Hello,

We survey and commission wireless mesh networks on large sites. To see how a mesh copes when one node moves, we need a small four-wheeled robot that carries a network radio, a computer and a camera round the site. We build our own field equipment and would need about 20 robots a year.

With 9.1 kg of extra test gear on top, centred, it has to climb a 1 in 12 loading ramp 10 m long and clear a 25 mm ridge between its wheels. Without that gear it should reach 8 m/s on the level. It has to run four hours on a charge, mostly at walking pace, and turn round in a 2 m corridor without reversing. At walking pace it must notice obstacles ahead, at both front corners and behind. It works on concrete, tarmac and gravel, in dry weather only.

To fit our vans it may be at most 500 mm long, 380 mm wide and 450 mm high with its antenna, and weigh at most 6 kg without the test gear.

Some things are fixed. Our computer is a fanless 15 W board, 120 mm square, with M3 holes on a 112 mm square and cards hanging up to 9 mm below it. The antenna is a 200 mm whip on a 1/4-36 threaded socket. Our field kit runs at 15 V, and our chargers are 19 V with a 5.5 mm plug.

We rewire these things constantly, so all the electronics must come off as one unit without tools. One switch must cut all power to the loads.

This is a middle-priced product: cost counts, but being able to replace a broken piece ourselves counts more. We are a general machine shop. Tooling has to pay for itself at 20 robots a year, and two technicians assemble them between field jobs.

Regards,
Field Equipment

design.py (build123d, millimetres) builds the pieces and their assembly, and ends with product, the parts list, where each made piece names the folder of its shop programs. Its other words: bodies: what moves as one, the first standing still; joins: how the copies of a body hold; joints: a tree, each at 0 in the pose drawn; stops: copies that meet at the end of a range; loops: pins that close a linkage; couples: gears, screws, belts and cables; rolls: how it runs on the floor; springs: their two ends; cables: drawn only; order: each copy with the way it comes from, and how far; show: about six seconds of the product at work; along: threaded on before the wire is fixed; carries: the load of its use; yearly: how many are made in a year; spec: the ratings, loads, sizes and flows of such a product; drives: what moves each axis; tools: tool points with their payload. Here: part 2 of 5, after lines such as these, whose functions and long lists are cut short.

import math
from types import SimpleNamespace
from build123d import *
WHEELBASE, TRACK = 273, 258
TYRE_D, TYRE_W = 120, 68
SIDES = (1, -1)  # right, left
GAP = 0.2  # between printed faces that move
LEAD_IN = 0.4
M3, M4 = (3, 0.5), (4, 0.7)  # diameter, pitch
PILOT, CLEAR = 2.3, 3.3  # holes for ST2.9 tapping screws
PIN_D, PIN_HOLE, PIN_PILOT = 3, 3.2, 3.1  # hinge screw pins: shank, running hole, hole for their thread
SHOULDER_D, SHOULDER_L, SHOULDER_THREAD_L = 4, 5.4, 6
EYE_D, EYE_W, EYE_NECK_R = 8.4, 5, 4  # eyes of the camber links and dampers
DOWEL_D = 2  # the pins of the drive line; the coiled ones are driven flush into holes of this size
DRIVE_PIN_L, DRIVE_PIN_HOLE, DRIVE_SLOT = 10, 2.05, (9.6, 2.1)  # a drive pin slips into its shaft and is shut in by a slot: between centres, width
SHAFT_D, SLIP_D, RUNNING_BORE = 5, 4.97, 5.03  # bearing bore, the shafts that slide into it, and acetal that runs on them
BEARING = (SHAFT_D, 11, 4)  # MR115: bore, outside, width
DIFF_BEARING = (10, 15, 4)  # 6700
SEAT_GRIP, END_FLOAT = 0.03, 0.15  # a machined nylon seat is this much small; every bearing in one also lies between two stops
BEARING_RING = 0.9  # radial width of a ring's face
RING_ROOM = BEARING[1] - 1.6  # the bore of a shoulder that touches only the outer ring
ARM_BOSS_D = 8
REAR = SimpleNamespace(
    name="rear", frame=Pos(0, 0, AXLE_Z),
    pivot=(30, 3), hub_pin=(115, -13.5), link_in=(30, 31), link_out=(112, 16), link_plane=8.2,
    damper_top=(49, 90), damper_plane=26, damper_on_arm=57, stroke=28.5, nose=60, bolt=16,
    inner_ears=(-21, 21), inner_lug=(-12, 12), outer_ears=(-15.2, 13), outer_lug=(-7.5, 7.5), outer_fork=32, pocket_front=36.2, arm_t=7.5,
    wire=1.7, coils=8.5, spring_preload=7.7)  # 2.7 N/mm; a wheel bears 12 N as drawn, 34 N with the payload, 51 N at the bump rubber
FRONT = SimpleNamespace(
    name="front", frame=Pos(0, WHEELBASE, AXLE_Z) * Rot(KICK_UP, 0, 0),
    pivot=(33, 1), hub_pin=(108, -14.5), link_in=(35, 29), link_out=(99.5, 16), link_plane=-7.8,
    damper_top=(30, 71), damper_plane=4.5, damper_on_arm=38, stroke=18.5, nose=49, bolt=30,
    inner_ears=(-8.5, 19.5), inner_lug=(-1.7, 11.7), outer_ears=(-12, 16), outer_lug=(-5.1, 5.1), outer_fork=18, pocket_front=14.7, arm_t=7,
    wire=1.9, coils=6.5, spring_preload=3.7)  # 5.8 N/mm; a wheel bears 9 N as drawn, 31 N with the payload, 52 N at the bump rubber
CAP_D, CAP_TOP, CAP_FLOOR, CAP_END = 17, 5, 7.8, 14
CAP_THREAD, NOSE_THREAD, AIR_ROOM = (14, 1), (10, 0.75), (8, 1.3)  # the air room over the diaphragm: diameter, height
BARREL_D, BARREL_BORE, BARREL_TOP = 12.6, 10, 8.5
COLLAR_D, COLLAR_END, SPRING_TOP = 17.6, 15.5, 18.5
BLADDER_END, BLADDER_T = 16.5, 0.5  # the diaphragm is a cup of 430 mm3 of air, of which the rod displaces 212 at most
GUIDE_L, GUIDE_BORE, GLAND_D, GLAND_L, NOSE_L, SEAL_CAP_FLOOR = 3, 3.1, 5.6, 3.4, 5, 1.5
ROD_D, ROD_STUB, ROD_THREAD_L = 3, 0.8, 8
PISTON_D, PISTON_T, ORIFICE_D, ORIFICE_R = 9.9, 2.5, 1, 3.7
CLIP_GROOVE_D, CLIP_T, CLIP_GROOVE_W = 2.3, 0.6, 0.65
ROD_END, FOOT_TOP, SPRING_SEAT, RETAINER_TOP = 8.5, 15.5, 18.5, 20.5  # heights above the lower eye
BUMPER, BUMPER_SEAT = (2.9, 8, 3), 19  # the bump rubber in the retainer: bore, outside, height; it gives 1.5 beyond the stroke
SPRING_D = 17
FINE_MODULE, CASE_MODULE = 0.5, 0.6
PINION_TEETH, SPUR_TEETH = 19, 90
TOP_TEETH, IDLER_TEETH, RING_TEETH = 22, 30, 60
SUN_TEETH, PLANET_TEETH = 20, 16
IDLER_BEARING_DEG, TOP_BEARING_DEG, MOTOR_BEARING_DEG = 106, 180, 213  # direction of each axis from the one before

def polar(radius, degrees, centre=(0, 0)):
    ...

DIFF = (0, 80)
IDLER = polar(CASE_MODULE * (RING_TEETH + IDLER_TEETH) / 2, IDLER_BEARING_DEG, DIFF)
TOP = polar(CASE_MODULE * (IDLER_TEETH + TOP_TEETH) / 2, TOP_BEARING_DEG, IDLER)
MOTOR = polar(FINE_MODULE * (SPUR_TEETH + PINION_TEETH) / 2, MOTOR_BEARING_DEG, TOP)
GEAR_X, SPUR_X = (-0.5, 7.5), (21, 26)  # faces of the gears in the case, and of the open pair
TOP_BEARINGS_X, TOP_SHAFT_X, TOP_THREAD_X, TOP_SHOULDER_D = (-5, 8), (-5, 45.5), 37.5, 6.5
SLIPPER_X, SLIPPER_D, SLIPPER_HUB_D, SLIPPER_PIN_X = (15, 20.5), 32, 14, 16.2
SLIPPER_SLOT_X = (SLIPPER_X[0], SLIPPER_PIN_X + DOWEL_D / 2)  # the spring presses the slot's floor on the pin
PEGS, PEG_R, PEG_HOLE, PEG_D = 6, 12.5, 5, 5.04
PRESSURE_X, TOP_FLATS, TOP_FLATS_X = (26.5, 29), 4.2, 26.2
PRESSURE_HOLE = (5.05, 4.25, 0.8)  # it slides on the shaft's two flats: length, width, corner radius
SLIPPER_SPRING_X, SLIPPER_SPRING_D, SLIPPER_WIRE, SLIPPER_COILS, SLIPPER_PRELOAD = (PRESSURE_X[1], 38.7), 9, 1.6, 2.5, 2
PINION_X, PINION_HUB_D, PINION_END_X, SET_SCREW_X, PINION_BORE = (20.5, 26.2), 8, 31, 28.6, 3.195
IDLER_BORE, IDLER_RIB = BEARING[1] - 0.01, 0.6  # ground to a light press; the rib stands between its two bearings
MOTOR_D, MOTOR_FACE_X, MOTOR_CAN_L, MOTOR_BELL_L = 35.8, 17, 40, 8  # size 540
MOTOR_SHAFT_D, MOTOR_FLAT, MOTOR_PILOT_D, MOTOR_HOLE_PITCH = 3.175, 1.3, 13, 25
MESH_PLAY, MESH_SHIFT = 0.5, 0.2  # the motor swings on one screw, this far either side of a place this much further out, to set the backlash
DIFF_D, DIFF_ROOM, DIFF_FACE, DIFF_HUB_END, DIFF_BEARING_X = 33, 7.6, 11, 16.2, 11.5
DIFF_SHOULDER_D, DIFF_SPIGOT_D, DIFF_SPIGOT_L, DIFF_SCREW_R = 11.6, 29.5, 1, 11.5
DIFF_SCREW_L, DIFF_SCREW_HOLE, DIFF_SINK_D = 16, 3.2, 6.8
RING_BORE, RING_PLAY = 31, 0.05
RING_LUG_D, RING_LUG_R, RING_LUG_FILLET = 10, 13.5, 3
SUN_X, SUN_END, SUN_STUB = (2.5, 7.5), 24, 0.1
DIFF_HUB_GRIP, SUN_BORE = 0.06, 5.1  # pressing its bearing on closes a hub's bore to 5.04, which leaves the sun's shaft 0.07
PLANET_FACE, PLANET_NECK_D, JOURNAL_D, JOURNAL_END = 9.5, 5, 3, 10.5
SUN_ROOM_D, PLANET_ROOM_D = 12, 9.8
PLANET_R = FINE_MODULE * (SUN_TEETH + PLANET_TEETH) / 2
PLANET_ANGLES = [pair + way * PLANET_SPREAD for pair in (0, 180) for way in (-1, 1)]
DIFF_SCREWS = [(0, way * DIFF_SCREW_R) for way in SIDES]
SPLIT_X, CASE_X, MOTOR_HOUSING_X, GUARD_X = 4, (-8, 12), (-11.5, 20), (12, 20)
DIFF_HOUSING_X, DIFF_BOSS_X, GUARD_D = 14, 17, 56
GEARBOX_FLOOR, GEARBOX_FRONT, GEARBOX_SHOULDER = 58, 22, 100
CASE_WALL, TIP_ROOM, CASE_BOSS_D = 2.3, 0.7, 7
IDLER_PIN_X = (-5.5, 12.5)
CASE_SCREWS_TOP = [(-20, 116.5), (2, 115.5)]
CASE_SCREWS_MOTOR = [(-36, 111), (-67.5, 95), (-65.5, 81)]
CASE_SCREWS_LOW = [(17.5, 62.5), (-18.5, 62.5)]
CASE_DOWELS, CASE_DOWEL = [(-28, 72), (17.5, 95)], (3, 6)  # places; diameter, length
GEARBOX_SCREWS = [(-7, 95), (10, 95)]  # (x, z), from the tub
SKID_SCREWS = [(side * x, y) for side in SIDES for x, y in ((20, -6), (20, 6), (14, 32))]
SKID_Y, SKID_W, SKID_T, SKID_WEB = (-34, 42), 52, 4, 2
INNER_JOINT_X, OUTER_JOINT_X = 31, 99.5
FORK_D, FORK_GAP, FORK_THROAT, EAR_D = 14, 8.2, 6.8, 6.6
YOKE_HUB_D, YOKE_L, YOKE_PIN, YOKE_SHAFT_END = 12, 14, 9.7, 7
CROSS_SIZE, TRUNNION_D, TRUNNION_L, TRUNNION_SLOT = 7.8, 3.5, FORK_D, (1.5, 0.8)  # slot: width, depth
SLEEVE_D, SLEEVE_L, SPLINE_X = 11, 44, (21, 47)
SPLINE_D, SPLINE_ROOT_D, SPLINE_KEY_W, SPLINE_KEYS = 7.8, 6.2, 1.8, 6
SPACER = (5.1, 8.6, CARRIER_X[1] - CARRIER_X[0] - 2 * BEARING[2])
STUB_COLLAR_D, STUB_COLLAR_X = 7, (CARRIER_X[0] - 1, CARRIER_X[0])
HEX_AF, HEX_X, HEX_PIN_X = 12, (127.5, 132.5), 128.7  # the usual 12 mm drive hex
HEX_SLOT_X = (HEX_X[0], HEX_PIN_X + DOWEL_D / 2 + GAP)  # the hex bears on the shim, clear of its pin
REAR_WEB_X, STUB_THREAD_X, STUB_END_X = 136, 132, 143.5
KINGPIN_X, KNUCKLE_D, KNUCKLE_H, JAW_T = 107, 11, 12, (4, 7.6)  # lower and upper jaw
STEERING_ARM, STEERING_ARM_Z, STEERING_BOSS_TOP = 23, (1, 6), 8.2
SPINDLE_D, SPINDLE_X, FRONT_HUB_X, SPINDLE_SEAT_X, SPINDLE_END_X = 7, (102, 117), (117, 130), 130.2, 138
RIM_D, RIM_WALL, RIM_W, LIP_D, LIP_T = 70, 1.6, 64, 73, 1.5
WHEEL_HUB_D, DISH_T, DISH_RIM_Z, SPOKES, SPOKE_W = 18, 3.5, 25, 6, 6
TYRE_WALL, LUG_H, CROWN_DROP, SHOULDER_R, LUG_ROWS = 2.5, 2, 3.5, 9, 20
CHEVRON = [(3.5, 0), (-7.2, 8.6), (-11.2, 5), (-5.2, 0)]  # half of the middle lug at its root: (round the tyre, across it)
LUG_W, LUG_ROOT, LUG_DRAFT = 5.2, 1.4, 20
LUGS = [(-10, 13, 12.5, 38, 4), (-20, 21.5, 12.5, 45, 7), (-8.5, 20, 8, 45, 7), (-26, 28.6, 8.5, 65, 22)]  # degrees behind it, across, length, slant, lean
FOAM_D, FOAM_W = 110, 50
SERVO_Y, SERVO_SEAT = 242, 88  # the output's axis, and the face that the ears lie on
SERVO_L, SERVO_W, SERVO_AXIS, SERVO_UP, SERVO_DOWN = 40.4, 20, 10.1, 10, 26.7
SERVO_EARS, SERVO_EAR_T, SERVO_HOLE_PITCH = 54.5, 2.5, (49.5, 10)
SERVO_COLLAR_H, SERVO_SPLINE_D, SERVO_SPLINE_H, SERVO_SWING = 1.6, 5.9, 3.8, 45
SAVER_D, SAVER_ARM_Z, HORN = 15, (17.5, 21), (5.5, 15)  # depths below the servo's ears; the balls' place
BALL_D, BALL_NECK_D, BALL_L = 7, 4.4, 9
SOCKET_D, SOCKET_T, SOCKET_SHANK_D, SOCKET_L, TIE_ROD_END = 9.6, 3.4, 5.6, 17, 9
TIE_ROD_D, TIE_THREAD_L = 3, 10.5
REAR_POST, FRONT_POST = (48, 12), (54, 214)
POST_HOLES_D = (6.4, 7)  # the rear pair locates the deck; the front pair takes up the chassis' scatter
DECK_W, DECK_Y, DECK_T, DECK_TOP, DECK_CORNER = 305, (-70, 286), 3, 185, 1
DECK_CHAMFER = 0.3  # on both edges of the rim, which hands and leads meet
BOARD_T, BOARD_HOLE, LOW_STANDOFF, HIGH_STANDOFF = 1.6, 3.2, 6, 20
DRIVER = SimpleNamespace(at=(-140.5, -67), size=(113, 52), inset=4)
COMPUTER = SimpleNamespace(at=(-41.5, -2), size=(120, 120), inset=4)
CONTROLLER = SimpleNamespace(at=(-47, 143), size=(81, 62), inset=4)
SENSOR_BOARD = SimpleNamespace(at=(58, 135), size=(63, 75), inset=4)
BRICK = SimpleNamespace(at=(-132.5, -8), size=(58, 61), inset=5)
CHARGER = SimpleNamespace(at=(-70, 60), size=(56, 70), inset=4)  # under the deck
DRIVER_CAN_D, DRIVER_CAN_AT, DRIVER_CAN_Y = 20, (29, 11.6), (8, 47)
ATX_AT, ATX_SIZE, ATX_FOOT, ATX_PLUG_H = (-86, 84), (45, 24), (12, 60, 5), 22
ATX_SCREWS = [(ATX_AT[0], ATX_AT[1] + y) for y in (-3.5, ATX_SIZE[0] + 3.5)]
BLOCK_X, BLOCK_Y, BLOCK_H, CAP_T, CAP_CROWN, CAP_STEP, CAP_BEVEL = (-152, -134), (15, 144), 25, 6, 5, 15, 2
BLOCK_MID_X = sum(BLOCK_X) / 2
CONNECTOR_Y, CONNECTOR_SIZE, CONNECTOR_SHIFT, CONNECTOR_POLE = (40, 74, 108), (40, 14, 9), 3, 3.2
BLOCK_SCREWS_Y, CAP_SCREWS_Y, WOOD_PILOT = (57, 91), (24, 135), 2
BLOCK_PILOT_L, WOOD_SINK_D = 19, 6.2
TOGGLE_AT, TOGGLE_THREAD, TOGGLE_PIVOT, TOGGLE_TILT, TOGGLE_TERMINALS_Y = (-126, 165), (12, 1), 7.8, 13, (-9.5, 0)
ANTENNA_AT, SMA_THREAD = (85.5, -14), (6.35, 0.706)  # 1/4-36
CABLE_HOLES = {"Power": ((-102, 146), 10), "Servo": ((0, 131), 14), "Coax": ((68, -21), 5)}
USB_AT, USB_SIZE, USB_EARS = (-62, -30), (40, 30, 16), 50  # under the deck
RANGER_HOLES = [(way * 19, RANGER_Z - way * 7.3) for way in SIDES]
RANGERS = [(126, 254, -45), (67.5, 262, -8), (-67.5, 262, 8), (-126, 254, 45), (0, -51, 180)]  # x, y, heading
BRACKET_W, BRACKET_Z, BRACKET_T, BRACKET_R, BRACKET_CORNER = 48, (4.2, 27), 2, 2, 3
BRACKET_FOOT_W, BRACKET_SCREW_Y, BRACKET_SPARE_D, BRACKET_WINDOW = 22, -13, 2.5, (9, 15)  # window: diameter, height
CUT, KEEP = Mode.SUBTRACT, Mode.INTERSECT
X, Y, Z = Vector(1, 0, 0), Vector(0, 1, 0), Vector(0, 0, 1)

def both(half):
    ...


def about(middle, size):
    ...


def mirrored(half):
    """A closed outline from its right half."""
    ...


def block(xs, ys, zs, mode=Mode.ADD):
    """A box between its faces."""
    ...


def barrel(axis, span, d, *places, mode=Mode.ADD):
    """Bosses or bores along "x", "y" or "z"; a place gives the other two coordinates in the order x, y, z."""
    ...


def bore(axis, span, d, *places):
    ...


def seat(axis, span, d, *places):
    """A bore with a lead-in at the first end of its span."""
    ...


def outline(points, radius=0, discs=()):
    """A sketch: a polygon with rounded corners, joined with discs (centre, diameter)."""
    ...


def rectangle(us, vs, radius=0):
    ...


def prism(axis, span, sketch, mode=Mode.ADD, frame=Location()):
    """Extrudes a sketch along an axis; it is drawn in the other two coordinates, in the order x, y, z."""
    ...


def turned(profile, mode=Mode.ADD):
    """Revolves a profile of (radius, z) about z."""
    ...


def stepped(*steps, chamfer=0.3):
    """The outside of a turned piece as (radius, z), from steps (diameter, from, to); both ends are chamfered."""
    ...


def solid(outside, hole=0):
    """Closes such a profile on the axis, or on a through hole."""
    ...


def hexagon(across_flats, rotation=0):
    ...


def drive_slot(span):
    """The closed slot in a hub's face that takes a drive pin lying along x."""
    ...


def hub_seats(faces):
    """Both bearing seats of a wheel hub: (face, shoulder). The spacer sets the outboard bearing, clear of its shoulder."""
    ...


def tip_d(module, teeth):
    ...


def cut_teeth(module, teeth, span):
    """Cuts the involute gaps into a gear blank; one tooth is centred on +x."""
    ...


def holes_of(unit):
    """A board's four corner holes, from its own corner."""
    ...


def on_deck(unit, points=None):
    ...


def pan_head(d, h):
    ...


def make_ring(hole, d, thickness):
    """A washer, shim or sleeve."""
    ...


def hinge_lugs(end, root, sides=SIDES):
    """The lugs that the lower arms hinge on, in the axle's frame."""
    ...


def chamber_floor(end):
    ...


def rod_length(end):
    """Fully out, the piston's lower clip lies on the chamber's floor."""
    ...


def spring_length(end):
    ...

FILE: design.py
def make_caster_block():
    """About the kingpin, which is z; x points outboard."""
    jaw, width = KNUCKLE_H / 2 + GAP, FRONT.outer_lug
    pin, link = [(x - KINGPIN_X, w) for x, w in (FRONT.hub_pin, FRONT.link_out)]
    with BuildPart() as caster:
        prism("z", (-jaw - JAW_T[0], jaw + JAW_T[1]), outline([(-12, width[0]), (0, width[0]), (0, width[1]), (-12, width[1])], discs=[((0, 0), 2 * width[1])]))
        block((-7.5, 6), both(6), both(jaw), CUT)
        for way in SIDES:  # the back is relieved for the steering arm
            prism("z", both(jaw), outline([(-7.5, way * 3), (-7.5, way * 6), (-10.5, way * 6)]), CUT)
        prism("y", width, outline([(-5, -jaw - 2), (pin[0] + 3, -jaw - 2), (pin[0] + 3, pin[1]), (pin[0] - 4, pin[1])], discs=[(pin, ARM_BOSS_D)]))
        prism("y", width, outline([(-12, jaw + 2), (link[0] + 3.8, jaw + 2), (link[0] + 3.8, link[1]), (link[0] - 3.8, link[1])], discs=[(link, EYE_D)]))
        seat("z", (jaw + JAW_T[1], -jaw - JAW_T[0] - 0.6), PIN_PILOT)
        bore("y", width, PIN_HOLE, pin)
        bore("y", width, PILOT, link)
    return caster.part


def make_knuckle(side):
    """About the kingpin, which is z; the steering arm trails."""
    ball, boss_end = (0, -STEERING_ARM), SPINDLE_X[1] - KINGPIN_X - 1.5
    with BuildPart() as knuckle:
        barrel("z", about(0, KNUCKLE_H), KNUCKLE_D)
        barrel("x", (0, boss_end), KNUCKLE_D - 0.6)
        prism("z", STEERING_ARM_Z, outline([(-2.8, 0), (-2.8, ball[1]), (2.8, ball[1]), (boss_end - 2, -3), (boss_end - 2, 0)], discs=[(ball, 7)]))
        barrel("z", (STEERING_ARM_Z[1], STEERING_BOSS_TOP), 7, ball)
        seat("x", (boss_end, -KNUCKLE_D), SPINDLE_D + 0.1)
        bore("z", about(0, KNUCKLE_H), PIN_HOLE)
        bore("z", (STEERING_ARM_Z[0], STEERING_BOSS_TOP), PILOT, ball)
        if side < 0:
            mirror(about=Plane.YZ, mode=Mode.REPLACE)
    return knuckle.part


def axle_thread(start, tip):
    """Steps of an M4 axle end, with its relief."""
    return [(3, start, start + 1.3), (4, start + 1.3, tip)]


def front_axle_profile():
    return stepped((SPINDLE_D, *SPINDLE_X), (SLIP_D, FRONT_HUB_X[0], SPINDLE_SEAT_X), *axle_thread(SPINDLE_SEAT_X, SPINDLE_END_X), chamfer=0.5)


def make_front_axle():
    with BuildPart() as axle:
        turned(solid(front_axle_profile()))
        bore("y", both(SPINDLE_D), PIN_PILOT, (0, KINGPIN_X))
    return axle.part


def spacer_profile():
    """Its middle keeps it near the axis until the axle is in; its ends touch only the inner rings."""
    return stepped((SPACER[1], 0, SPACER[2]), chamfer=(SPACER[1] - SHAFT_D) / 2 - BEARING_RING)


def make_bearing_spacer():
    with BuildPart() as spacer:
        turned(solid(spacer_profile(), SPACER[0]))
    return spacer.part


# ---------------------------------------------------------------- Dampers

def barrel_profile(end):
    top, nose = -BARREL_TOP, -end.nose
    return stepped((NOSE_THREAD[0], nose, nose + NOSE_L - 1.3), (NOSE_THREAD[0] - 1.2, nose + NOSE_L - 1.3, nose + NOSE_L), (BARREL_D, nose + NOSE_L, -COLLAR_END),
                   (COLLAR_D, -COLLAR_END, -CAP_END), (CAP_THREAD[0] - 1.5, -CAP_END, -CAP_END + 1.3), (CAP_THREAD[0], -CAP_END + 1.3, top), chamfer=0.5)


def make_damper_body(end):
    nose = -end.nose
    with BuildPart() as body:
        turned(solid(barrel_profile(end), GUIDE_BORE))
        seat("z", (-BARREL_TOP, -chamber_floor(end)), BARREL_BORE)
        seat("z", (nose, nose + GLAND_L), GLAND_D)
    return body.part


def cap_profile():
    return stepped((CAP_D, -CAP_END, -CAP_TOP), chamfer=0.6)


def make_damper_cap():
    with BuildPart() as cap:
        turned(solid(cap_profile()))
        barrel("z", (-CAP_TOP, 0), EYE_D)
        Sphere(EYE_D / 2)
        for way in SIDES:
            block(both(EYE_D), (way * EYE_W / 2, way * EYE_D), (-CAP_TOP, EYE_D), CUT)
        bore("y", both(EYE_D), SHOULDER_D + 0.1)
        bore("z", (-CAP_END, -CAP_FLOOR), CAP_THREAD[0])
        bore("z", (-CAP_FLOOR - 1.5, -CAP_FLOOR), CAP_THREAD[0] + 0.2)  # thread relief
        bore("z", (-CAP_FLOOR, -CAP_FLOOR + AIR_ROOM[1]), AIR_ROOM[0])
    return cap.part


def seal_cap_profile():
    return stepped((BARREL_D, -SEAL_CAP_FLOOR, NOSE_L - GAP))


def make_seal_cap():
    with BuildPart() as cap:
        turned(solid(seal_cap_profile(), ROD_D + 0.3))
        bore("z", (0, NOSE_L), NOSE_THREAD[0])
        bore("z", (0, 1.3), NOSE_THREAD[0] + 0.2)  # thread relief
    return cap.part


def make_diaphragm():
    """The cap seats on the barrel's collar, and then squeezes the flange from 0.9 to 0.7."""
    top, mouth, foot = 0.9 - BARREL_TOP, BARREL_BORE / 2 - 0.05, -BLADDER_END
    with BuildPart() as diaphragm:
        turned([(mouth - BLADDER_T, top), (BARREL_D / 2, top), (BARREL_D / 2, -BARREL_TOP), (mouth, -BARREL_TOP), (mouth - 0.3, foot + 1.5), (mouth - 1.8, foot),
                (0, foot), (0, foot + BLADDER_T), (mouth - 2, foot + BLADDER_T), (mouth - 0.3 - BLADDER_T, foot + 1.7)])
    return diaphragm.part


def rod_profile(end):
    """z = 0 is the piston's top face."""
    top, low = CLIP_GROOVE_W + ROD_STUB, -PISTON_T - CLIP_GROOVE_W
    return stepped((ROD_D, top - rod_length(end), low), (CLIP_GROOVE_D, low, -PISTON_T), (ROD_D, -PISTON_T, 0), (CLIP_GROOVE_D, 0, CLIP_GROOVE_W), (ROD_D, CLIP_GROOVE_W, top))


def make_damper_rod(end):
    with BuildPart() as rod:
        turned(solid(rod_profile(end)))
    return rod.part


def piston_profile():
    return stepped((PISTON_D, -PISTON_T, 0), chamfer=0.2)


def make_piston():
    with BuildPart() as piston:
        turned(solid(piston_profile(), GUIDE_BORE))
        bore("z", (-PISTON_T, 0), ORIFICE_D, *[(way * ORIFICE_R, 0) for way in SIDES])
    return piston.part


def eye_outline():
    with BuildSketch() as sketch:
        Circle(EYE_D / 2)
        Rectangle(EYE_W, FOOT_TOP, align=(Align.CENTER, Align.MIN))
        fillet(sketch.vertices().filter_by_position(Axis.Y, 1, FOOT_TOP - 1), EYE_NECK_R)
    return sketch.sketch


def make_damper_eye():
    with BuildPart() as eye:
        prism("y", about(0, EYE_W), eye_outline())
        bore("y", about(0, EYE_W), PIN_HOLE)
        bore("z", (ROD_END - 2, FOOT_TOP), ROD_D - M3[1])
        bore("z", (ROD_END, FOOT_TOP), ROD_D)  # M3
    return eye.part


def make_spring_retainer():
    hole, rim, spigot = (ROD_D + 0.3) / 2, COLLAR_D / 2, SPRING_D / 2 - FRONT.wire - GAP
    with BuildPart() as retainer:
        turned([(hole, FOOT_TOP), (3.6, FOOT_TOP), (3.6, FOOT_TOP - 1.5), (4.8, FOOT_TOP - 1.5), (rim, SPRING_SEAT - 1.2), (rim, SPRING_SEAT),
                (spigot, SPRING_SEAT), (spigot, RETAINER_TOP - LEAD_IN), (spigot - LEAD_IN, RETAINER_TOP), (hole, RETAINER_TOP)])
        bore("z", (BUMPER_SEAT, RETAINER_TOP), BUMPER[1] + 2)
    return retainer.part


def make_preload_spacer():
    with BuildPart() as spacer:
        turned(solid(stepped((COLLAR_D + 1, -SPRING_TOP, -COLLAR_END), chamfer=LEAD_IN), BARREL_D + GAP))
    return spacer.part


def make_spring(end):
    return make_ring(SPRING_D - 2 * end.wire, SPRING_D, spring_length(end))


# ---------------------------------------------------------------- Gearbox

def room_d(module, teeth):
    return tip_d(module, teeth) + 2 * TIP_ROOM


def gearbox_seats(side):
    """What is machined in a half: span from mouth to floor, diameter and place. The left half gives the end float;
    the idler's pin and the dowels are pressed into the right half, and slip into the left."""
    right = side > 0
    floor = lambda x: x - END_FLOAT * (not right)
    idler_boss = sum(GEAR_X) / 2 + side * (IDLER_RIB / 2 + BEARING[2] + 0.1)
    return {"differential": ((side * DIFF_BEARING_X, floor(side * (DIFF_BEARING_X + DIFF_BEARING[2]))), DIFF_BEARING[1] - SEAT_GRIP, DIFF),
            "top shaft": ((GEAR_X[right] + side * TIP_ROOM, floor(TOP_BEARINGS_X[right] + BEARING[2] * right)), BEARING[1] - SEAT_GRIP, TOP),
            "idler": ((idler_boss, floor(IDLER_PIN_X[right])), SHAFT_D - side * SEAT_GRIP, IDLER),
            **{f"dowel {k}": ((SPLIT_X, floor(SPLIT_X + side * CASE_DOWEL[1] / 2)), CASE_DOWEL[0] - side * SEAT_GRIP, at) for k, at in enumerate(CASE_DOWELS, 1)}}


def gearbox_half(side):
    left = side < 0
    reach = lambda span: (SPLIT_X, span[side > 0])
    walled = lambda teeth: room_d(CASE_MODULE, teeth) + 2 * CASE_WALL
    bosses = lambda screws: [(at, CASE_BOSS_D) for at in screws]
    gears = outline([DIFF, (8, GEARBOX_SHOULDER), CASE_SCREWS_TOP[1], CASE_SCREWS_TOP[0], CASE_SCREWS_MOTOR[0], MOTOR],
                    discs=[(IDLER, walled(IDLER_TEETH)), (TOP, walled(TOP_TEETH)), *bosses(CASE_SCREWS_TOP)])
    housing = outline([(-GEARBOX_FRONT, GEARBOX_FLOOR), (GEARBOX_FRONT, GEARBOX_FLOOR), (GEARBOX_FRONT, GEARBOX_SHOULDER), (0, GEARBOX_SHOULDER), (-GEARBOX_FRONT, DIFF[1])],
                      discs=[(DIFF, walled(RING_TEETH))])
    cradle = outline([(-71, 95), (-69.5, 77), (-58, 71), (-20, 66), (-20, 90), MOTOR, (-62, 103)],
                     discs=[(MOTOR, MOTOR_D + 6), *bosses(CASE_SCREWS_MOTOR)])
    screws = CASE_SCREWS_TOP + CASE_SCREWS_MOTOR + CASE_SCREWS_LOW
    inside, motor_room = (GEAR_X[0] - TIP_ROOM, GEAR_X[1] + TIP_ROOM), polar(MESH_SHIFT, MOTOR_BEARING_DEG, MOTOR)
    seats = gearbox_seats(side)
    floor, boss = seats["top shaft"][0][1], seats["idler"][0][0]
    with BuildPart() as half:
        prism("x", reach(CASE_X), gears)
        prism("x", reach(both(DIFF_HOUSING_X)), housing)
        prism("x", reach(MOTOR_HOUSING_X), cradle)
        barrel("x", reach(both(DIFF_BOSS_X)), DIFF_BEARING[1] + 6, DIFF)
        block((side * DIFF_HOUSING_X, side * (SKID_W / 2 - 1)), REAR.inner_lug, (GEARBOX_FLOOR, GEARBOX_FLOOR + 9))
        with Locations(REAR.frame):
            hinge_lugs(REAR, SKID_W / 2 - 2, [side])
        if not left:
            # the guard behind the spur gear, ribbed on its back
            barrel("x", GUARD_X, GUARD_D, TOP)
            for start in (32, 62, 92, 122):
                rib_bay = [polar(r, start + turn, TOP) for r, turn in ((20, 0), (26, 0), (26.2, 12), (26, 24), (20, 24))]
                prism("x", (GUARD_X[0], GUARD_X[1] - 2), outline(rib_bay, 0.8), CUT)
            bore("x", (SLIPPER_X[0] - 0.6, GUARD_X[1]), SLIPPER_D + 2, TOP)
            bore("x", (DIFF_BOSS_X, GUARD_X[1]), FORK_D + 1, DIFF)
            # the motor swings on its lower screw; the upper one stands in a slot
            pivot, sliding = motor_screws()
            seat("x", (MOTOR_FACE_X, GUARD_X[1]), MOTOR_PILOT_D + 2 * MESH_PLAY, motor_room)
            bore("x", (MOTOR_FACE_X, GUARD_X[1]), CLEAR, pivot)
            with BuildSketch(Plane.YZ.offset(MOTOR_FACE_X)):
                with Locations(polar(2 * MESH_SHIFT, MOTOR_BEARING_DEG, sliding)):
                    SlotCenterToCenter(4 * MESH_PLAY, CLEAR, rotation=MOTOR_BEARING_DEG)
            extrude(amount=GUARD_X[1] - MOTOR_FACE_X, mode=CUT)
        # rooms for the gears and seats for their bearings
        bore("x", (MOTOR_HOUSING_X[0], MOTOR_FACE_X), MOTOR_D + 2 * MESH_PLAY, motor_room)
        bore("x", both(DIFF_BEARING_X), DIFF_D + 2 * TIP_ROOM, DIFF)
        for centre, teeth in ((DIFF, RING_TEETH), (IDLER, IDLER_TEETH), (TOP, TOP_TEETH)):
            bore("x", inside, room_d(CASE_MODULE, teeth), centre)
        bore("x", both(DIFF_BOSS_X), YOKE_HUB_D + 1.4, DIFF)
        bore("x", (floor, floor - 1 if left else GUARD_X[1]), RING_ROOM, TOP)
        barrel("x", (inside[side > 0], boss), SHAFT_D + 3, IDLER)
        for span, d, at in seats.values():
            seat("x", span, d, at)
        # seven screws close the case; two dowels, in holes that are cut with the seats, locate its halves
        if left:
            bore("x", (-DIFF_BOSS_X, SPLIT_X), CLEAR, *screws)
        else:
            bore("x", (SPLIT_X, DIFF_HOUSING_X + 0.5), PILOT, *screws)
        bore("y", (GEARBOX_FRONT - 10, GEARBOX_FRONT), PILOT, *[at for at in GEARBOX_SCREWS if side * at[0] > 0])
        bore("z", (GEARBOX_FLOOR, GEARBOX_FLOOR + 9), PILOT, *[at for at in SKID_SCREWS if at[1] < GEARBOX_FRONT and side * at[0] > 0])
    return half.part


def motor_screws():
    return [polar(MOTOR_HOLE_PITCH / 2, MOTOR_BEARING_DEG + way * 90, MOTOR) for way in SIDES]


def make_right_gearbox_half():
    return gearbox_half(1)


def make_left_gearbox_half():
    return gearbox_half(-1)


# The turning parts lie along z, which is the robot's x.

def top_shaft_profile():
    (start, tip), (left, right) = TOP_SHAFT_X, (TOP_BEARINGS_X[0] + BEARING[2], TOP_BEARINGS_X[1])
    return stepped((SLIP_D, start, left), (TOP_SHOULDER_D, left, GEAR_X[0]), (tip_d(CASE_MODULE, TOP_TEETH), *GEAR_X), (TOP_SHOULDER_D, GEAR_X[1], right),
                   (SLIP_D, right, TOP_THREAD_X - 1.3), *axle_thread(TOP_THREAD_X - 1.3, tip), chamfer=0.5)


def make_top_shaft():
    with BuildPart() as shaft:
        turned(solid(top_shaft_profile()))
        cut_teeth(CASE_MODULE, TOP_TEETH, GEAR_X)
        bore("x", both(SHAFT_D), DRIVE_PIN_HOLE, (0, SLIPPER_PIN_X))
        for way in SIDES:
            block(both(SHAFT_D), (way * TOP_FLATS / 2, way * SHAFT_D), (TOP_FLATS_X, TOP_THREAD_X), CUT)
    return shaft.part


def idler_profile():
    return stepped((tip_d(CASE_MODULE, IDLER_TEETH), *GEAR_X), chamfer=0.2)


def make_idler():
    with BuildPart() as idler:
        turned(solid(idler_profile(), BEARING[1] - 1.4))
        for face, rib in zip(GEAR_X, about(sum(GEAR_X) / 2, IDLER_RIB)):
            seat("z", (face, rib), IDLER_BORE)
        cut_teeth(CASE_MODULE, IDLER_TEETH, GEAR_X)
    return idler.part


def spur_profile():
    return stepped((tip_d(FINE_MODULE, SPUR_TEETH), *SPUR_X), chamfer=0.2)


def peg_places():
    return [polar(PEG_R, 360 * k / PEGS) for k in range(PEGS)]


def make_spur_gear():
    with BuildPart() as spur:
        turned(solid(spur_profile(), RUNNING_BORE))
        bore("z", SPUR_X, PEG_HOLE, *peg_places())
        cut_teeth(FINE_MODULE, SPUR_TEETH, SPUR_X)
    return spur.part


def pinion_profile():
    return stepped((tip_d(FINE_MODULE, PINION_TEETH), *PINION_X), (PINION_HUB_D, PINION_X[1], PINION_END_X), chamfer=0.2)


def make_pinion():
    with BuildPart() as pinion:
        turned(solid(pinion_profile(), PINION_BORE))
        cut_teeth(FINE_MODULE, PINION_TEETH, PINION_X)
        bore("x", (0, PINION_HUB_D), 3, (0, SET_SCREW_X))
    return pinion.part


def slipper_plate_profile():
    back, face = SLIPPER_X
    return stepped((SLIPPER_HUB_D, back, face - 2.5), (SLIPPER_D, face - 2.5, face), chamfer=0.2)


def make_slipper_plate():
    with BuildPart() as plate:
        turned(solid(slipper_plate_profile(), SHAFT_D))
        drive_slot(SLIPPER_SLOT_X)
    return plate.part


def peg_profile():
    return stepped((PEG_D, SLIPPER_X[1], PRESSURE_X[0]))


def make_friction_peg():
    with BuildPart() as peg:
        turned(solid(peg_profile()))
    return peg.part


def pressure_plate_profile():
    return stepped((SLIPPER_D, *PRESSURE_X))


def make_pressure_plate():
    length, width, corner = PRESSURE_HOLE
    with BuildPart() as plate:
        turned(solid(pressure_plate_profile()))
        prism("z", PRESSURE_X, rectangle(about(0, length), about(0, width), corner), CUT)
    return plate.part


def make_slipper_spring():
    return make_ring(SLIPPER_SPRING_D - 2 * SLIPPER_WIRE, SLIPPER_SPRING_D, round(SLIPPER_SPRING_X[1] - SLIPPER_SPRING_X[0], 1))


def diff_hub():
    """Steps from the differential's outer face to the end of its bearing hub."""
    return [(DIFF_SHOULDER_D, DIFF_FACE, DIFF_BEARING_X), (DIFF_BEARING[0] + DIFF_HUB_GRIP, DIFF_BEARING_X, DIFF_HUB_END)]

def ring_seat(play=0):
    """The ring gear's opening, a circle less two lugs; with play, the section of the case that it sits on."""
    with BuildSketch() as section:
        Circle((RING_BORE - play) / 2)
        with Locations(*[(0, way * RING_LUG_R) for way in SIDES]):
            Circle((RING_LUG_D + play) / 2, mode=CUT)
        fillet([corner for corner in section.vertices() if corner.X and corner.Y], RING_LUG_FILLET - play / 2)
    return section.sketch


def diff_gear_profile():
    return stepped((tip_d(CASE_MODULE, RING_TEETH), *GEAR_X), chamfer=0.2)


def make_diff_gear():
    with BuildPart() as gear:
        turned(solid(diff_gear_profile()))
        prism("z", GEAR_X, ring_seat(), CUT)
        chamfer(gear.faces().sort_by(Axis.Z)[0].inner_wires()[0].edges(), LEAD_IN)
        bore("z", GEAR_X, M3[0], *DIFF_SCREWS)
        cut_teeth(CASE_MODULE, RING_TEETH, GEAR_X)
    return gear.part


def diff_case_profile():
    return stepped((DIFF_D, -DIFF_ROOM - DIFF_SPIGOT_L, GEAR_X[0]), (RING_BORE - RING_PLAY, GEAR_X[0], DIFF_FACE), *diff_hub())


def planet_places():
    return [polar(PLANET_R, angle) for angle in PLANET_ANGLES]


def make_diff_case():
    mouth = -DIFF_ROOM - DIFF_SPIGOT_L
    with BuildPart() as case:
        turned(solid(diff_case_profile(), SUN_BORE))
        seat("z", (mouth, -DIFF_ROOM), DIFF_SPIGOT_D)
        bore("z", both(DIFF_ROOM), SUN_ROOM_D)
        bore("z", both(DIFF_ROOM), PLANET_ROOM_D, *planet_places())
        bore("z", (DIFF_ROOM, DIFF_FACE), JOURNAL_D, *planet_places())
        prism("z", (GEAR_X[0], DIFF_FACE), rectangle(both(DIFF_D), both(DIFF_D)) - ring_seat(RING_PLAY), CUT)
        bore("z", (-DIFF_ROOM, GEAR_X[0]), DIFF_SCREW_HOLE, *DIFF_SCREWS)
    return case.part


def diff_cover_profile():
    return stepped((DIFF_SPIGOT_D - 0.05, DIFF_ROOM, DIFF_ROOM + DIFF_SPIGOT_L), (DIFF_D, DIFF_ROOM + DIFF_SPIGOT_L, DIFF_FACE), *diff_hub())


def make_diff_cover():
    with BuildPart() as cover:
        turned(solid(diff_cover_profile(), SUN_BORE))
        bore("z", (DIFF_ROOM, DIFF_FACE), JOURNAL_D, *planet_places())
        with Locations(*[(x, y, DIFF_FACE) for x, y in DIFF_SCREWS]):
            CounterSinkHole(1.7, DIFF_SINK_D / 2, counter_sink_angle=90)
    return cover.part


def sun_profile():
    return stepped((SHAFT_D - 1, SUN_STUB, SUN_X[0]), (tip_d(FINE_MODULE, SUN_TEETH), *SUN_X), (SLIP_D, SUN_X[1], SUN_END))


def make_sun_gear():
    with BuildPart() as sun:
        turned(solid(sun_profile()))
        cut_teeth(FINE_MODULE, SUN_TEETH, SUN_X)
        bore("x", both(SHAFT_D), DOWEL_D, (0, INNER_JOINT_X - YOKE_PIN))
    return sun.part


def planet_profile():
    face, journal = SUN_X[1], JOURNAL_D - 0.05
    return stepped((journal, -JOURNAL_END, -face), (PLANET_NECK_D, -face, face - PLANET_FACE), (tip_d(FINE_MODULE, PLANET_TEETH), face - PLANET_FACE, face), (journal, face, JOURNAL_END))


def make_planet_gear():
    with BuildPart() as planet:
        turned(solid(planet_profile()))
        cut_teeth(FINE_MODULE, PLANET_TEETH, (SUN_X[1] - PLANET_FACE, SUN_X[1]))
    return planet.part


def make_motor_can():
    """Its face lies on z = 0 and its two screw holes along y."""
    with BuildPart() as can:
        turned([(0, -MOTOR_CAN_L), (MOTOR_D / 2, -MOTOR_CAN_L), (MOTOR_D / 2, -1), (MOTOR_D / 2 - 1, 0), (MOTOR_PILOT_D / 2, 0), (MOTOR_PILOT_D / 2, 2.8), (0, 2.8)])
        bore("z", (-MOTOR_CAN_L + 2, 3), MOTOR_SHAFT_D + 0.05)
        bore("z", (-4, 0), 3, *[(0, way * MOTOR_HOLE_PITCH / 2) for way in SIDES])
        with Locations(*[Plane((*polar(MOTOR_D / 2, angle), 2.5 - MOTOR_CAN_L), z_dir=(*polar(1, angle), 0)) for angle in range(0, 360, 90)]):
            Box(2, 2, 2, mode=CUT)  # the notches that lock the end bell
    return can.part


def make_motor_bell():
    """The end bell with its brush hoods, cooling fins and spring posts."""
    top = -MOTOR_CAN_L
    back = top - MOTOR_BELL_L
    with BuildPart() as bell:
        turned([(0, top), (MOTOR_D / 2 - 0.3, top), (MOTOR_D / 2 - 0.3, top - 3), (MOTOR_D / 2 - 2, top - 4), (MOTOR_D / 2 - 2, back), (5.5, back), (5.5, back - 6), (4.5, back - 7), (0, back - 7)])
        for way in SIDES:
            block(both(3.5), (way * 5, way * 17), (back - 5, back))
            block(both(5), (way * 13, way * 18), (back + 0.5, top - 4), CUT)
            block((way * 11, way * 18), both(6), (back + 1, top - 3), CUT)
            barrel("z", (back - 6, back), 3.5, (way * 9, way * 9))
            for x in (8, 11, 14):
                block(about(-way * x, 1), (way * 3, way * (20 - x)), (back - 5, back))
    return bell.part


def make_motor_brush_gear():
    """The brush springs on their posts, the hoods' screws, and the solder on the hoods."""
    back = -MOTOR_CAN_L - MOTOR_BELL_L
    with BuildPart() as gear:
        for way in SIDES:
            barrel("z", (back - 5, back - 1.5), 5, (way * 9, way * 9))
            bore("z", (back - 5, back - 1.5), 3.5, (way * 9, way * 9))
            barrel("x", (way * 3.5, way * 8), 0.8, (way * 11, back - 3))
            barrel("z", (back - 1.5, back), 3.5, (way * 12.5, way * 3.5))
            barrel("z", (back - 6, back - 5), 5, (0, way * 14))
    return gear.part


def make_motor_shaft():
    tip = PINION_END_X - MOTOR_FACE_X
    with BuildPart() as shaft:
        turned(solid(stepped((MOTOR_SHAFT_D, -MOTOR_CAN_L + 2.1, tip))))
        block((MOTOR_FLAT, 3), both(3), (tip - 9, tip), CUT)
    return shaft.part


# ---------------------------------------------------------------- Half shafts

def fork(hub_d, hole):
    """The fork of a universal joint about its centre: ears across x, the hub toward +z."""
    ear, shoulder = EAR_D / 2, FORK_THROAT + 1.5
    turned([(0, -ear), (FORK_D / 2, -ear), (FORK_D / 2, shoulder), (hub_d / 2, shoulder + 2), (0, shoulder + 2)])
    side_view = outline(mirrored([(ear, 0), (ear, 2.5), (ear + 1.2, FORK_THROAT), (FORK_D / 2, shoulder + 1), (FORK_D / 2, shoulder + 2)]), discs=[((0, 0), EAR_D)])
    prism("x", both(FORK_D), side_view, KEEP)
    prism("y", both(FORK_D), rectangle(about(0, FORK_GAP), (-FORK_D, FORK_THROAT), 1), CUT)
    seat("x", (FORK_D / 2, -FORK_D / 2), hole + GAP)


def spline_outline(play=0):
    with BuildSketch() as spline:
        Circle(SPLINE_ROOT_D / 2 + play)
        with PolarLocations(SPLINE_D / 2 - 1, SPLINE_KEYS):
            Rectangle(2 + 2 * play, SPLINE_KEY_W + 2 * play)
    return spline.sketch


def make_yoke():
    with BuildPart() as yoke:
        fork(YOKE_HUB_D, TRUNNION_D)
        barrel("z", (FORK_THROAT + 3.5, YOKE_L), YOKE_HUB_D)
        bore("z", (YOKE_L - 0.8, YOKE_L), STUB_COLLAR_D + 2 * GAP)  # room for the stub axle's collar
        seat("z", (YOKE_L - 0.8, FORK_THROAT), SHAFT_D + 0.1)
        seat("x", (YOKE_HUB_D / 2, -FORK_D / 2), DOWEL_D + 0.1, (0, YOKE_PIN))
        bore("x", (YOKE_HUB_D / 2, FORK_D / 2), DOWEL_D + 0.1 + 2 * LEAD_IN, (0, YOKE_PIN))
    return yoke.part


def make_shaft_sleeve():
    with BuildPart() as sleeve:
        fork(SLEEVE_D, DOWEL_D)
        barrel("z", (FORK_THROAT + 3.5, SLEEVE_L), SLEEVE_D)
        prism("z", (FORK_THROAT + 2, SLEEVE_L), spline_outline(GAP), CUT)
        bore("z", (FORK_THROAT, FORK_THROAT + 2), 4)  # lets the air and the powder out
        seat("z", (SLEEVE_L, SLEEVE_L - 0.6), SPLINE_D + 0.8)
    return sleeve.part


def make_spline_shaft():
    root, tip = SPLINE_X
    with BuildPart() as shaft:
        fork(SPLINE_D + 1, DOWEL_D)
        barrel("z", (FORK_THROAT + 3.5, root), SPLINE_D + 0.6)
        prism("z", SPLINE_X, spline_outline())
        turned([(SPLINE_D / 2 - 1.2, tip), (SPLINE_D, tip), (SPLINE_D, tip - 5)], CUT)
    return shaft.part


def cross_block_profile():
    return stepped((CROSS_SIZE, *about(0, CROSS_SIZE)), chamfer=1)


def make_cross_block():
    with BuildPart() as cross:
        turned(solid(cross_block_profile(), TRUNNION_D))
        seat("x", (CROSS_SIZE / 2, -CROSS_SIZE / 2), DOWEL_D)
    return cross.part


def trunnion_profile():
    return stepped((TRUNNION_D - 0.03, *about(0, TRUNNION_L)))


def make_trunnion():
    """It goes in flush with the yoke's ears; the slot in its end lies along its cross hole, so that a blade clocks it."""
    width, depth = TRUNNION_SLOT
    with BuildPart() as trunnion:
        turned(solid(trunnion_profile()))
        seat("x", (TRUNNION_D / 2, -TRUNNION_D / 2), DOWEL_D + 0.05)
        block(both(TRUNNION_D), about(0, width), (TRUNNION_L / 2 - depth, TRUNNION_L / 2), CUT)
    return trunnion.part


def stub_axle_profile():
    return stepped((SLIP_D, OUTER_JOINT_X + YOKE_SHAFT_END, STUB_COLLAR_X[0]), (STUB_COLLAR_D, *STUB_COLLAR_X), (SLIP_D, STUB_COLLAR_X[1], STUB_THREAD_X),
                   *axle_thread(STUB_THREAD_X, STUB_END_X), chamfer=0.5)


def make_stub_axle():
    with BuildPart() as axle:
        turned(solid(stub_axle_profile()))
        bore("x", both(SHAFT_D), DOWEL_D, (0, OUTER_JOINT_X + YOKE_PIN))
        bore("x", both(SHAFT_D), DRIVE_PIN_HOLE, (0, HEX_PIN_X))
    return axle.part


def hex_profile():
    """Over its corners, which are chamfered."""
    return stepped((HEX_AF + 2, *HEX_X), chamfer=1)


def make_drive_hex():
    with BuildPart() as drive:
        turned(solid(hex_profile(), RUNNING_BORE))
        prism("z", HEX_X, hexagon(HEX_AF), KEEP)
        drive_slot(HEX_SLOT_X)
    return drive.part


# ---------------------------------------------------------------- Wheels: z is outboard from the middle of the tread

def rim_and_spokes(hub_span):
    rim, inside, edge = RIM_D / 2, RIM_D / 2 - RIM_WALL, RIM_W / 2
    hub = WHEEL_HUB_D / 2
    turned([(hub - 1, hub_span[1]), (hub, hub_span[1]), (inside + 0.5, DISH_RIM_Z), (inside + 0.5, DISH_RIM_Z - DISH_T - 1), (hub, hub_span[1] - DISH_T - 1), (hub - 1, hub_span[1] - DISH_T - 1)])
    with BuildSketch() as windows:
        Circle(inside - 2.5)
        Circle(hub + 4, mode=CUT)
        with PolarLocations(rim / 2, SPOKES):
            Rectangle(rim, SPOKE_W, mode=CUT)
        fillet(windows.vertices(), 2)
    prism("z", both(edge), windows.sketch, CUT)
    lip = [(inside + 0.6, edge), (LIP_D / 2 - 0.5, edge), (LIP_D / 2, edge - 0.5), (LIP_D / 2, edge - LIP_T), (rim, edge - LIP_T)]
    turned([(inside, edge - 0.6), *lip, *[(r, -z) for r, z in reversed(lip)], (inside, 0.6 - edge)])
    barrel("z", hub_span, WHEEL_HUB_D)
    bore("x", (inside - 1, rim + 1), 2.5)  # breather for the tyre


def make_rear_wheel():
    socket, web = (HEX_X[0] + 0.5 - TRACK / 2, HEX_X[1] - TRACK / 2), REAR_WEB_X - TRACK / 2
    with BuildPart() as wheel:
        rim_and_spokes((socket[0], web))
        prism("z", socket, hexagon(HEX_AF + GAP), CUT)
        seat("z", (socket[1], web), 4.2)
    return wheel.part


def make_front_wheel():
    hub = tuple(x - TRACK / 2 for x in FRONT_HUB_X)
    with BuildPart() as wheel:
        rim_and_spokes(hub)
        bore("z", hub, RING_ROOM)
        for span in hub_seats(hub):
            seat("z", span, BEARING[1] - SEAT_GRIP)
    return wheel.part


def tyre_section(inset, bead=RIM_D / 2):
    """The section of the tread's envelope, taken in by so much, in (radius, z) down to the bead."""
    crown, wall = TYRE_D / 2 - inset, TYRE_W / 2 + LUG_H - inset
    foot = wall - (TYRE_W - RIM_W) / 2 - LIP_T
    with BuildSketch() as section:
        with BuildLine():
            ThreePointArc((crown - CROWN_DROP, -wall), (crown, 0), (crown - CROWN_DROP, wall))
            for way in SIDES:
                Polyline((crown - CROWN_DROP, way * wall), (RIM_D / 2 + 8, way * wall), (LIP_D / 2 + 0.5, way * foot), (bead, way * foot))
            Line((bead, foot), (bead, -foot))
        make_face()
        fillet(section.vertices().group_by(Axis.X)[-1], SHOULDER_R - inset)
    return Plane.XZ * section.sketch


def make_tyre():
    """Chevrons point the way that the tread runs: toward +y at x = +radius."""
    def seat_of(behind, across, lean):
        """The plane that a lug is drawn on, sunk into the carcass: x runs round the tyre and y across it."""
        crown = TYRE_D / 2 - LUG_H - CROWN_DROP * (2 * across / TYRE_W) ** 2
        return Rot(0, 0, behind) * Pos(crown, 0, across) * Rot(0, -lean, 0) * Plane.YZ.offset(-LUG_ROOT).location

    with BuildPart() as row:
        extrude(seat_of(0, 0, 0) * outline(CHEVRON + [(t, -a) for t, a in CHEVRON[-2:0:-1]]), amount=LUG_ROOT + LUG_H + 1, taper=LUG_DRAFT)
        for behind, across, length, slant, lean in LUGS:
            for way in SIDES:
                lug = Rot(0, 0, -way * slant) * rectangle(about(0, length), about(0, LUG_W))
                extrude(seat_of(behind, way * across, way * lean) * lug, amount=LUG_ROOT + LUG_H + 1, taper=LUG_DRAFT)
        revolve(Rot(0, 0, -60) * tyre_section(0), Axis.Z, 90, mode=KEEP)
        revolve(Rot(0, 0, -60) * tyre_section(LUG_H + TYRE_WALL / 2), Axis.Z, 90, mode=CUT)
    with BuildPart() as tyre:
        revolve(tyre_section(LUG_H), Axis.Z)
        revolve(tyre_section(LUG_H + TYRE_WALL, RIM_D / 2 - 1), Axis.Z, mode=CUT)
        add([row.part.rotate(Axis.Z, 360 * k / LUG_ROWS, transform=True) for k in range(LUG_ROWS)])
    return tyre.part


def make_tyre_foam():
    return make_ring(RIM_D, FOAM_D, FOAM_W)


# ---------------------------------------------------------------- Steering

def make_servo_case():
    """The ears' underside lies on z = 0, the output on the z axis, the longer end toward -x."""
    mid, top = SERVO_AXIS - SERVO_L / 2, SERVO_UP + SERVO_COLLAR_H
    with BuildPart() as case:
        prism("z", (-SERVO_DOWN, SERVO_UP), rectangle(about(mid, SERVO_L), about(0, SERVO_W), 1))
        prism("z", (0, SERVO_EAR_T), rectangle(about(mid, SERVO_EARS), about(0, SERVO_W), 1.6))
        bore("z", (0, SERVO_EAR_T), 3.4, *[(x, y) for x in about(mid, SERVO_HOLE_PITCH[0]) for y in about(0, SERVO_HOLE_PITCH[1])])
        bore("z", (-SERVO_DOWN, 1.2 - SERVO_DOWN), 3.4, *servo_case_screws())
        barrel("z", (SERVO_UP, top), 13)
        bore("z", (top - 5, top), SERVO_SPLINE_D + 0.1)
    return case.part


def servo_case_screws():
    return [(x, y) for x in about(SERVO_AXIS - SERVO_L / 2, SERVO_L - 5) for y in about(0, SERVO_W - 5)]


def make_servo_case_screws():
    """The heads of the four screws that close the case."""
    with BuildPart() as heads:
        with BuildPart(mode=Mode.PRIVATE) as head:
            pan_head(3, 1.2)
        with Locations(*[Plane((x, y, 1.2 - SERVO_DOWN), z_dir=-Z) for x, y in servo_case_screws()]):
            add(head.part)
    return heads.part


def make_servo_output():
    low, top = SERVO_UP + SERVO_COLLAR_H - 5, SERVO_UP + SERVO_COLLAR_H + SERVO_SPLINE_H
    with BuildPart() as output:
        barrel("z", (low + 0.1, top), SERVO_SPLINE_D)
        with Locations((0, 0, top - 1.7)):
            with PolarLocations(SERVO_SPLINE_D / 2, 25):
                Box(0.6, 0.3, 3.4, mode=CUT)
        bore("z", (top - 6, top), 3)
    return output.part


def make_servo_saver():
    """A hub on the spline, and an arm that a C-spring holds to it."""
    spline_top = SERVO_UP + SERVO_COLLAR_H + SERVO_SPLINE_H
    low, balls = spline_top - 3.2, [(-HORN[1], way * HORN[0]) for way in SIDES]
    with BuildPart() as saver:
        barrel("z", (low, SAVER_ARM_Z[1]), SAVER_D - 2)
        barrel("z", (low + 0.6, SAVER_ARM_Z[0] - 0.4), SAVER_D)
        block((SAVER_D / 2 - 1, SAVER_D), both(1.5), (low, SAVER_ARM_Z[0]), CUT)
        prism("z", SAVER_ARM_Z, outline(mirror_y([(0, 5), (-HORN[1], HORN[0] + 3), (-HORN[1] - 3, HORN[0])]), discs=[(at, 6.4) for at in balls]))
        bore("z", (low, spline_top), SERVO_SPLINE_D)
        with Locations((0, 0, (low + spline_top) / 2)):
            with PolarLocations(SERVO_SPLINE_D / 2, 25):
                Box(0.5, 0.26, spline_top - low)
        bore("z", (spline_top, SAVER_ARM_Z[1]), 3.2)
        bore("z", (SAVER_ARM_Z[1] - 2, SAVER_ARM_Z[1]), 6.2)
        bore("z", SAVER_ARM_Z, 3, *balls)
    return saver.part


def mirror_y(half):
    return [*half, *[(u, -v) for u, v in reversed(half)]]


def make_link_ball():
    with BuildPart() as ball:
        Sphere(BALL_D / 2)
        barrel("z", about(0, BALL_L), BALL_NECK_D)
        bore("z", about(0, BALL_L), 3.1)
    return ball.part


def make_link_socket():
    """Its shank points along x."""
    with BuildPart() as socket:
        barrel("z", about(0, SOCKET_T), SOCKET_D)
        block((0, 8), both(2.2), about(0, SOCKET_T))
        barrel("x", (7, SOCKET_L), SOCKET_SHANK_D)
        Sphere(BALL_D / 2 + 0.03, mode=CUT)
        bore("x", (TIE_ROD_END - 1, SOCKET_L), TIE_ROD_D)
    return socket.part


def horn_ball(side):
    return Vector(side * HORN[0], SERVO_Y + HORN[1], SERVO_SEAT + SERVO_EAR_T - SAVER_ARM_Z[1] - BALL_L / 2)


def knuckle_ball(side):
    return (FRONT.frame * Pos(side * KINGPIN_X, -STEERING_ARM, STEERING_ARM_Z[0] - BALL_L / 2)).position


def tie_rod_length():
    return round((knuckle_ball(1) - horn_ball(1)).length - 2 * TIE_ROD_END)


def make_tie_rod():
    with BuildPart() as rod:
        turned(solid(stepped((TIE_ROD_D, *about(0, tie_rod_length())))))
    return rod.part


# ---------------------------------------------------------------- Deck and what is made for it

def bracket_screws():
    return [polar(BRACKET_SCREW_Y, heading + 90, (x, y)) for x, y, heading in RANGERS]


def ears_of(at, pitch):
    return [(x, at[1]) for x in about(at[0], pitch)]


def deck_tapped_holes():
    """M3."""
    boards = [at for unit in (DRIVER, COMPUTER, CONTROLLER, SENSOR_BOARD, BRICK, CHARGER) for at in on_deck(unit)]
    return [*boards, *bracket_screws(), *ATX_SCREWS, *ears_of(USB_AT, USB_EARS)]


def deck_plain_holes():
    """(x, y), diameter."""
    posts = [((side * x, y), d) for (x, y), d in zip((REAR_POST, FRONT_POST), POST_HOLES_D) for side in SIDES]
    return [*posts, (TOGGLE_AT, TOGGLE_THREAD[0] + 0.2), (ANTENNA_AT, 6.5), *CABLE_HOLES.values()]  # 6.5 takes a 1/4-36 SMA socket


def block_screws():
    return [(BLOCK_MID_X, y) for y in BLOCK_SCREWS_Y]


def deck_outline():
    return rectangle(about(0, DECK_W), DECK_Y, DECK_CORNER)


def make_deck():
    with BuildPart() as deck:
        prism("z", (0, DECK_T), deck_outline())
        chamfer(deck.edges().filter_by(Plane.XY), DECK_CHAMFER)
        for at, d in deck_plain_holes():
            bore("z", (0, DECK_T), d, at)
        bore("z", (0, DECK_T), 3, *deck_tapped_holes())
        with Locations(*[Plane((x, y, 0), z_dir=-Z) for x, y in block_screws()]):
            CounterSinkHole(1.7, WOOD_SINK_D / 2, counter_sink_angle=90)
    return deck.part


def make_ranger_bracket():
    """The upright's front lies on y = 0; the foot reaches back."""
    outer, foot = BRACKET_R + BRACKET_T, about(0, BRACKET_FOOT_W)
    with BuildPart() as bracket:
        prism("y", (-BRACKET_T, 0), rectangle(about(0, BRACKET_W), BRACKET_Z, BRACKET_CORNER))
        block(foot, (-BRACKET_T, 0), (outer, BRACKET_Z[0]))
        with BuildSketch(Plane.YZ.offset(foot[0])):
            with Locations((-outer, outer)):
                Circle(outer)
                Circle(BRACKET_R, mode=CUT)
                Rectangle(outer, outer, align=(Align.MIN, Align.MAX), mode=KEEP)
        extrude(amount=BRACKET_FOOT_W)
        with BuildSketch():
            with Locations((0, BRACKET_SCREW_Y)):
                Circle(BRACKET_FOOT_W / 2)
                Rectangle(BRACKET_FOOT_W, -BRACKET_SCREW_Y, align=(Align.CENTER, Align.MIN))
            with Locations((0, -outer)):
                Rectangle(BRACKET_FOOT_W, outer, align=(Align.CENTER, Align.MIN), mode=CUT)
        extrude(amount=BRACKET_T)
        bore("z", (0, BRACKET_T), 3.4, (0, BRACKET_SCREW_Y))
        bore("y", (-BRACKET_T, 0), BRACKET_WINDOW[0], (0, BRACKET_WINDOW[1]))
        bore("y", (-BRACKET_T, 0), 2, *RANGER_HOLES)
        bore("y", (-BRACKET_T, 0), BRACKET_SPARE_D, *[(-x, z) for x, z in RANGER_HOLES])
    return bracket.part


def make_connector_block():
    with BuildPart() as base:
        block(BLOCK_X, BLOCK_Y, (0, BLOCK_H))
        for y in CONNECTOR_Y:
            block(BLOCK_X, about(y, CONNECTOR_SIZE[1] + 0.3), (BLOCK_H - CONNECTOR_SIZE[2], BLOCK_H), CUT)
        bore("z", (0, BLOCK_PILOT_L), WOOD_PILOT, *block_screws())
        bore("z", (BLOCK_H - BLOCK_PILOT_L, BLOCK_H), WOOD_PILOT, *[(BLOCK_MID_X, y) for y in CAP_SCREWS_Y])
    return base.part


def cap_section():
    """(x, z) from the middle of its underside; the crown is bevelled along both sides."""
    half, top = (BLOCK_X[1] - BLOCK_X[0]) / 2, CAP_T + CAP_CROWN
    return mirrored([(half, 0), (half, top - CAP_BEVEL), (half - CAP_BEVEL, top)])


def make_connector_cap():
    with BuildPart() as cap:
        prism("y", BLOCK_Y, Pos(BLOCK_MID_X, 0) * outline(cap_section()))
        for y in BLOCK_Y:
            block(BLOCK_X, about(y, 2 * CAP_STEP), (CAP_T, CAP_T + CAP_CROWN), CUT)
        with Locations(*[(BLOCK_MID_X, y, CAP_T) for y in CAP_SCREWS_Y]):
            CounterSinkHole(1.7, WOOD_SINK_D / 2, counter_sink_angle=90)
    return cap.part


def make_converter_foot():
    width, length, height = ATX_FOOT
    with BuildPart() as foot:
        prism("z", (0, height), rectangle(about(0, width), about(ATX_SIZE[0] / 2, length), 2))
        block(about(0, BOARD_T + 0.2), (-0.1, ATX_SIZE[0] + 0.1), (1.5, height), CUT)
        bore("z", (0, height), CLEAR, *[(0, y - ATX_AT[1]) for _, y in ATX_SCREWS])
    return foot.part


def bare_board(unit):
    prism("z", (0, BOARD_T), rectangle((0, unit.size[0]), (0, unit.size[1])))
    bore("z", (0, BOARD_T), BOARD_HOLE, *holes_of(unit))


def make_board(unit):
    with BuildPart() as board:
        bare_board(unit)
    return board.part


# ---------------------------------------------------------------- Bought units on the deck

def parts_on(*boxes, floor=BOARD_T):
    """Components that stand on a board: (x from, to), (y from, to), height; a negative height hangs below it."""
    for xs, ys, height in boxes:
        block(xs, ys, (floor, floor + height) if height > 0 else (height, 0))


def make_driver_sink():
    wall, end, slab, tip, fins = (43.5, 52.5), 95.5, (13, 17), 26, 9
    step = (end - wall[1] - 4) / (fins - 0.4)
    teeth = [at for k in range(fins) for x in [end - k * step] for at in ((x, slab[1]), (x - 0.9, tip), (x - 1.9, tip), (x - 2.8, slab[1]))]
    with BuildPart() as sink:
        prism("y", (5, 50), outline([(wall[0], BOARD_T), (wall[1], BOARD_T), (wall[1], slab[0] - 3), (wall[1] + 3, slab[0]), (end, slab[0]), *teeth,
                                     (wall[1] + 2, slab[1]), (wall[1], tip - 2), (wall[0], tip - 2)]))
        block((wall[0] + 1.5, wall[0] + 7), (5, 50), (16, 18.5), CUT)
        block((wall[0] + 3.5, wall[0] + 5.5), (5, 50), (BOARD_T, 7), CUT)
        parts_on(((58, 80), (8, 18), 3.5), ((58, 76), (26, 44), 2.5))
    return sink.part


def make_driver_capacitor():
    with BuildPart() as capacitor:
        barrel("y", DRIVER_CAN_Y, DRIVER_CAN_D, DRIVER_CAN_AT)
        fillet(capacitor.edges().filter_by(GeomType.CIRCLE), 1.5)
        for y in DRIVER_CAN_Y:
            bore("y", about(y, 1), DRIVER_CAN_D - 6, DRIVER_CAN_AT)
    return capacitor.part
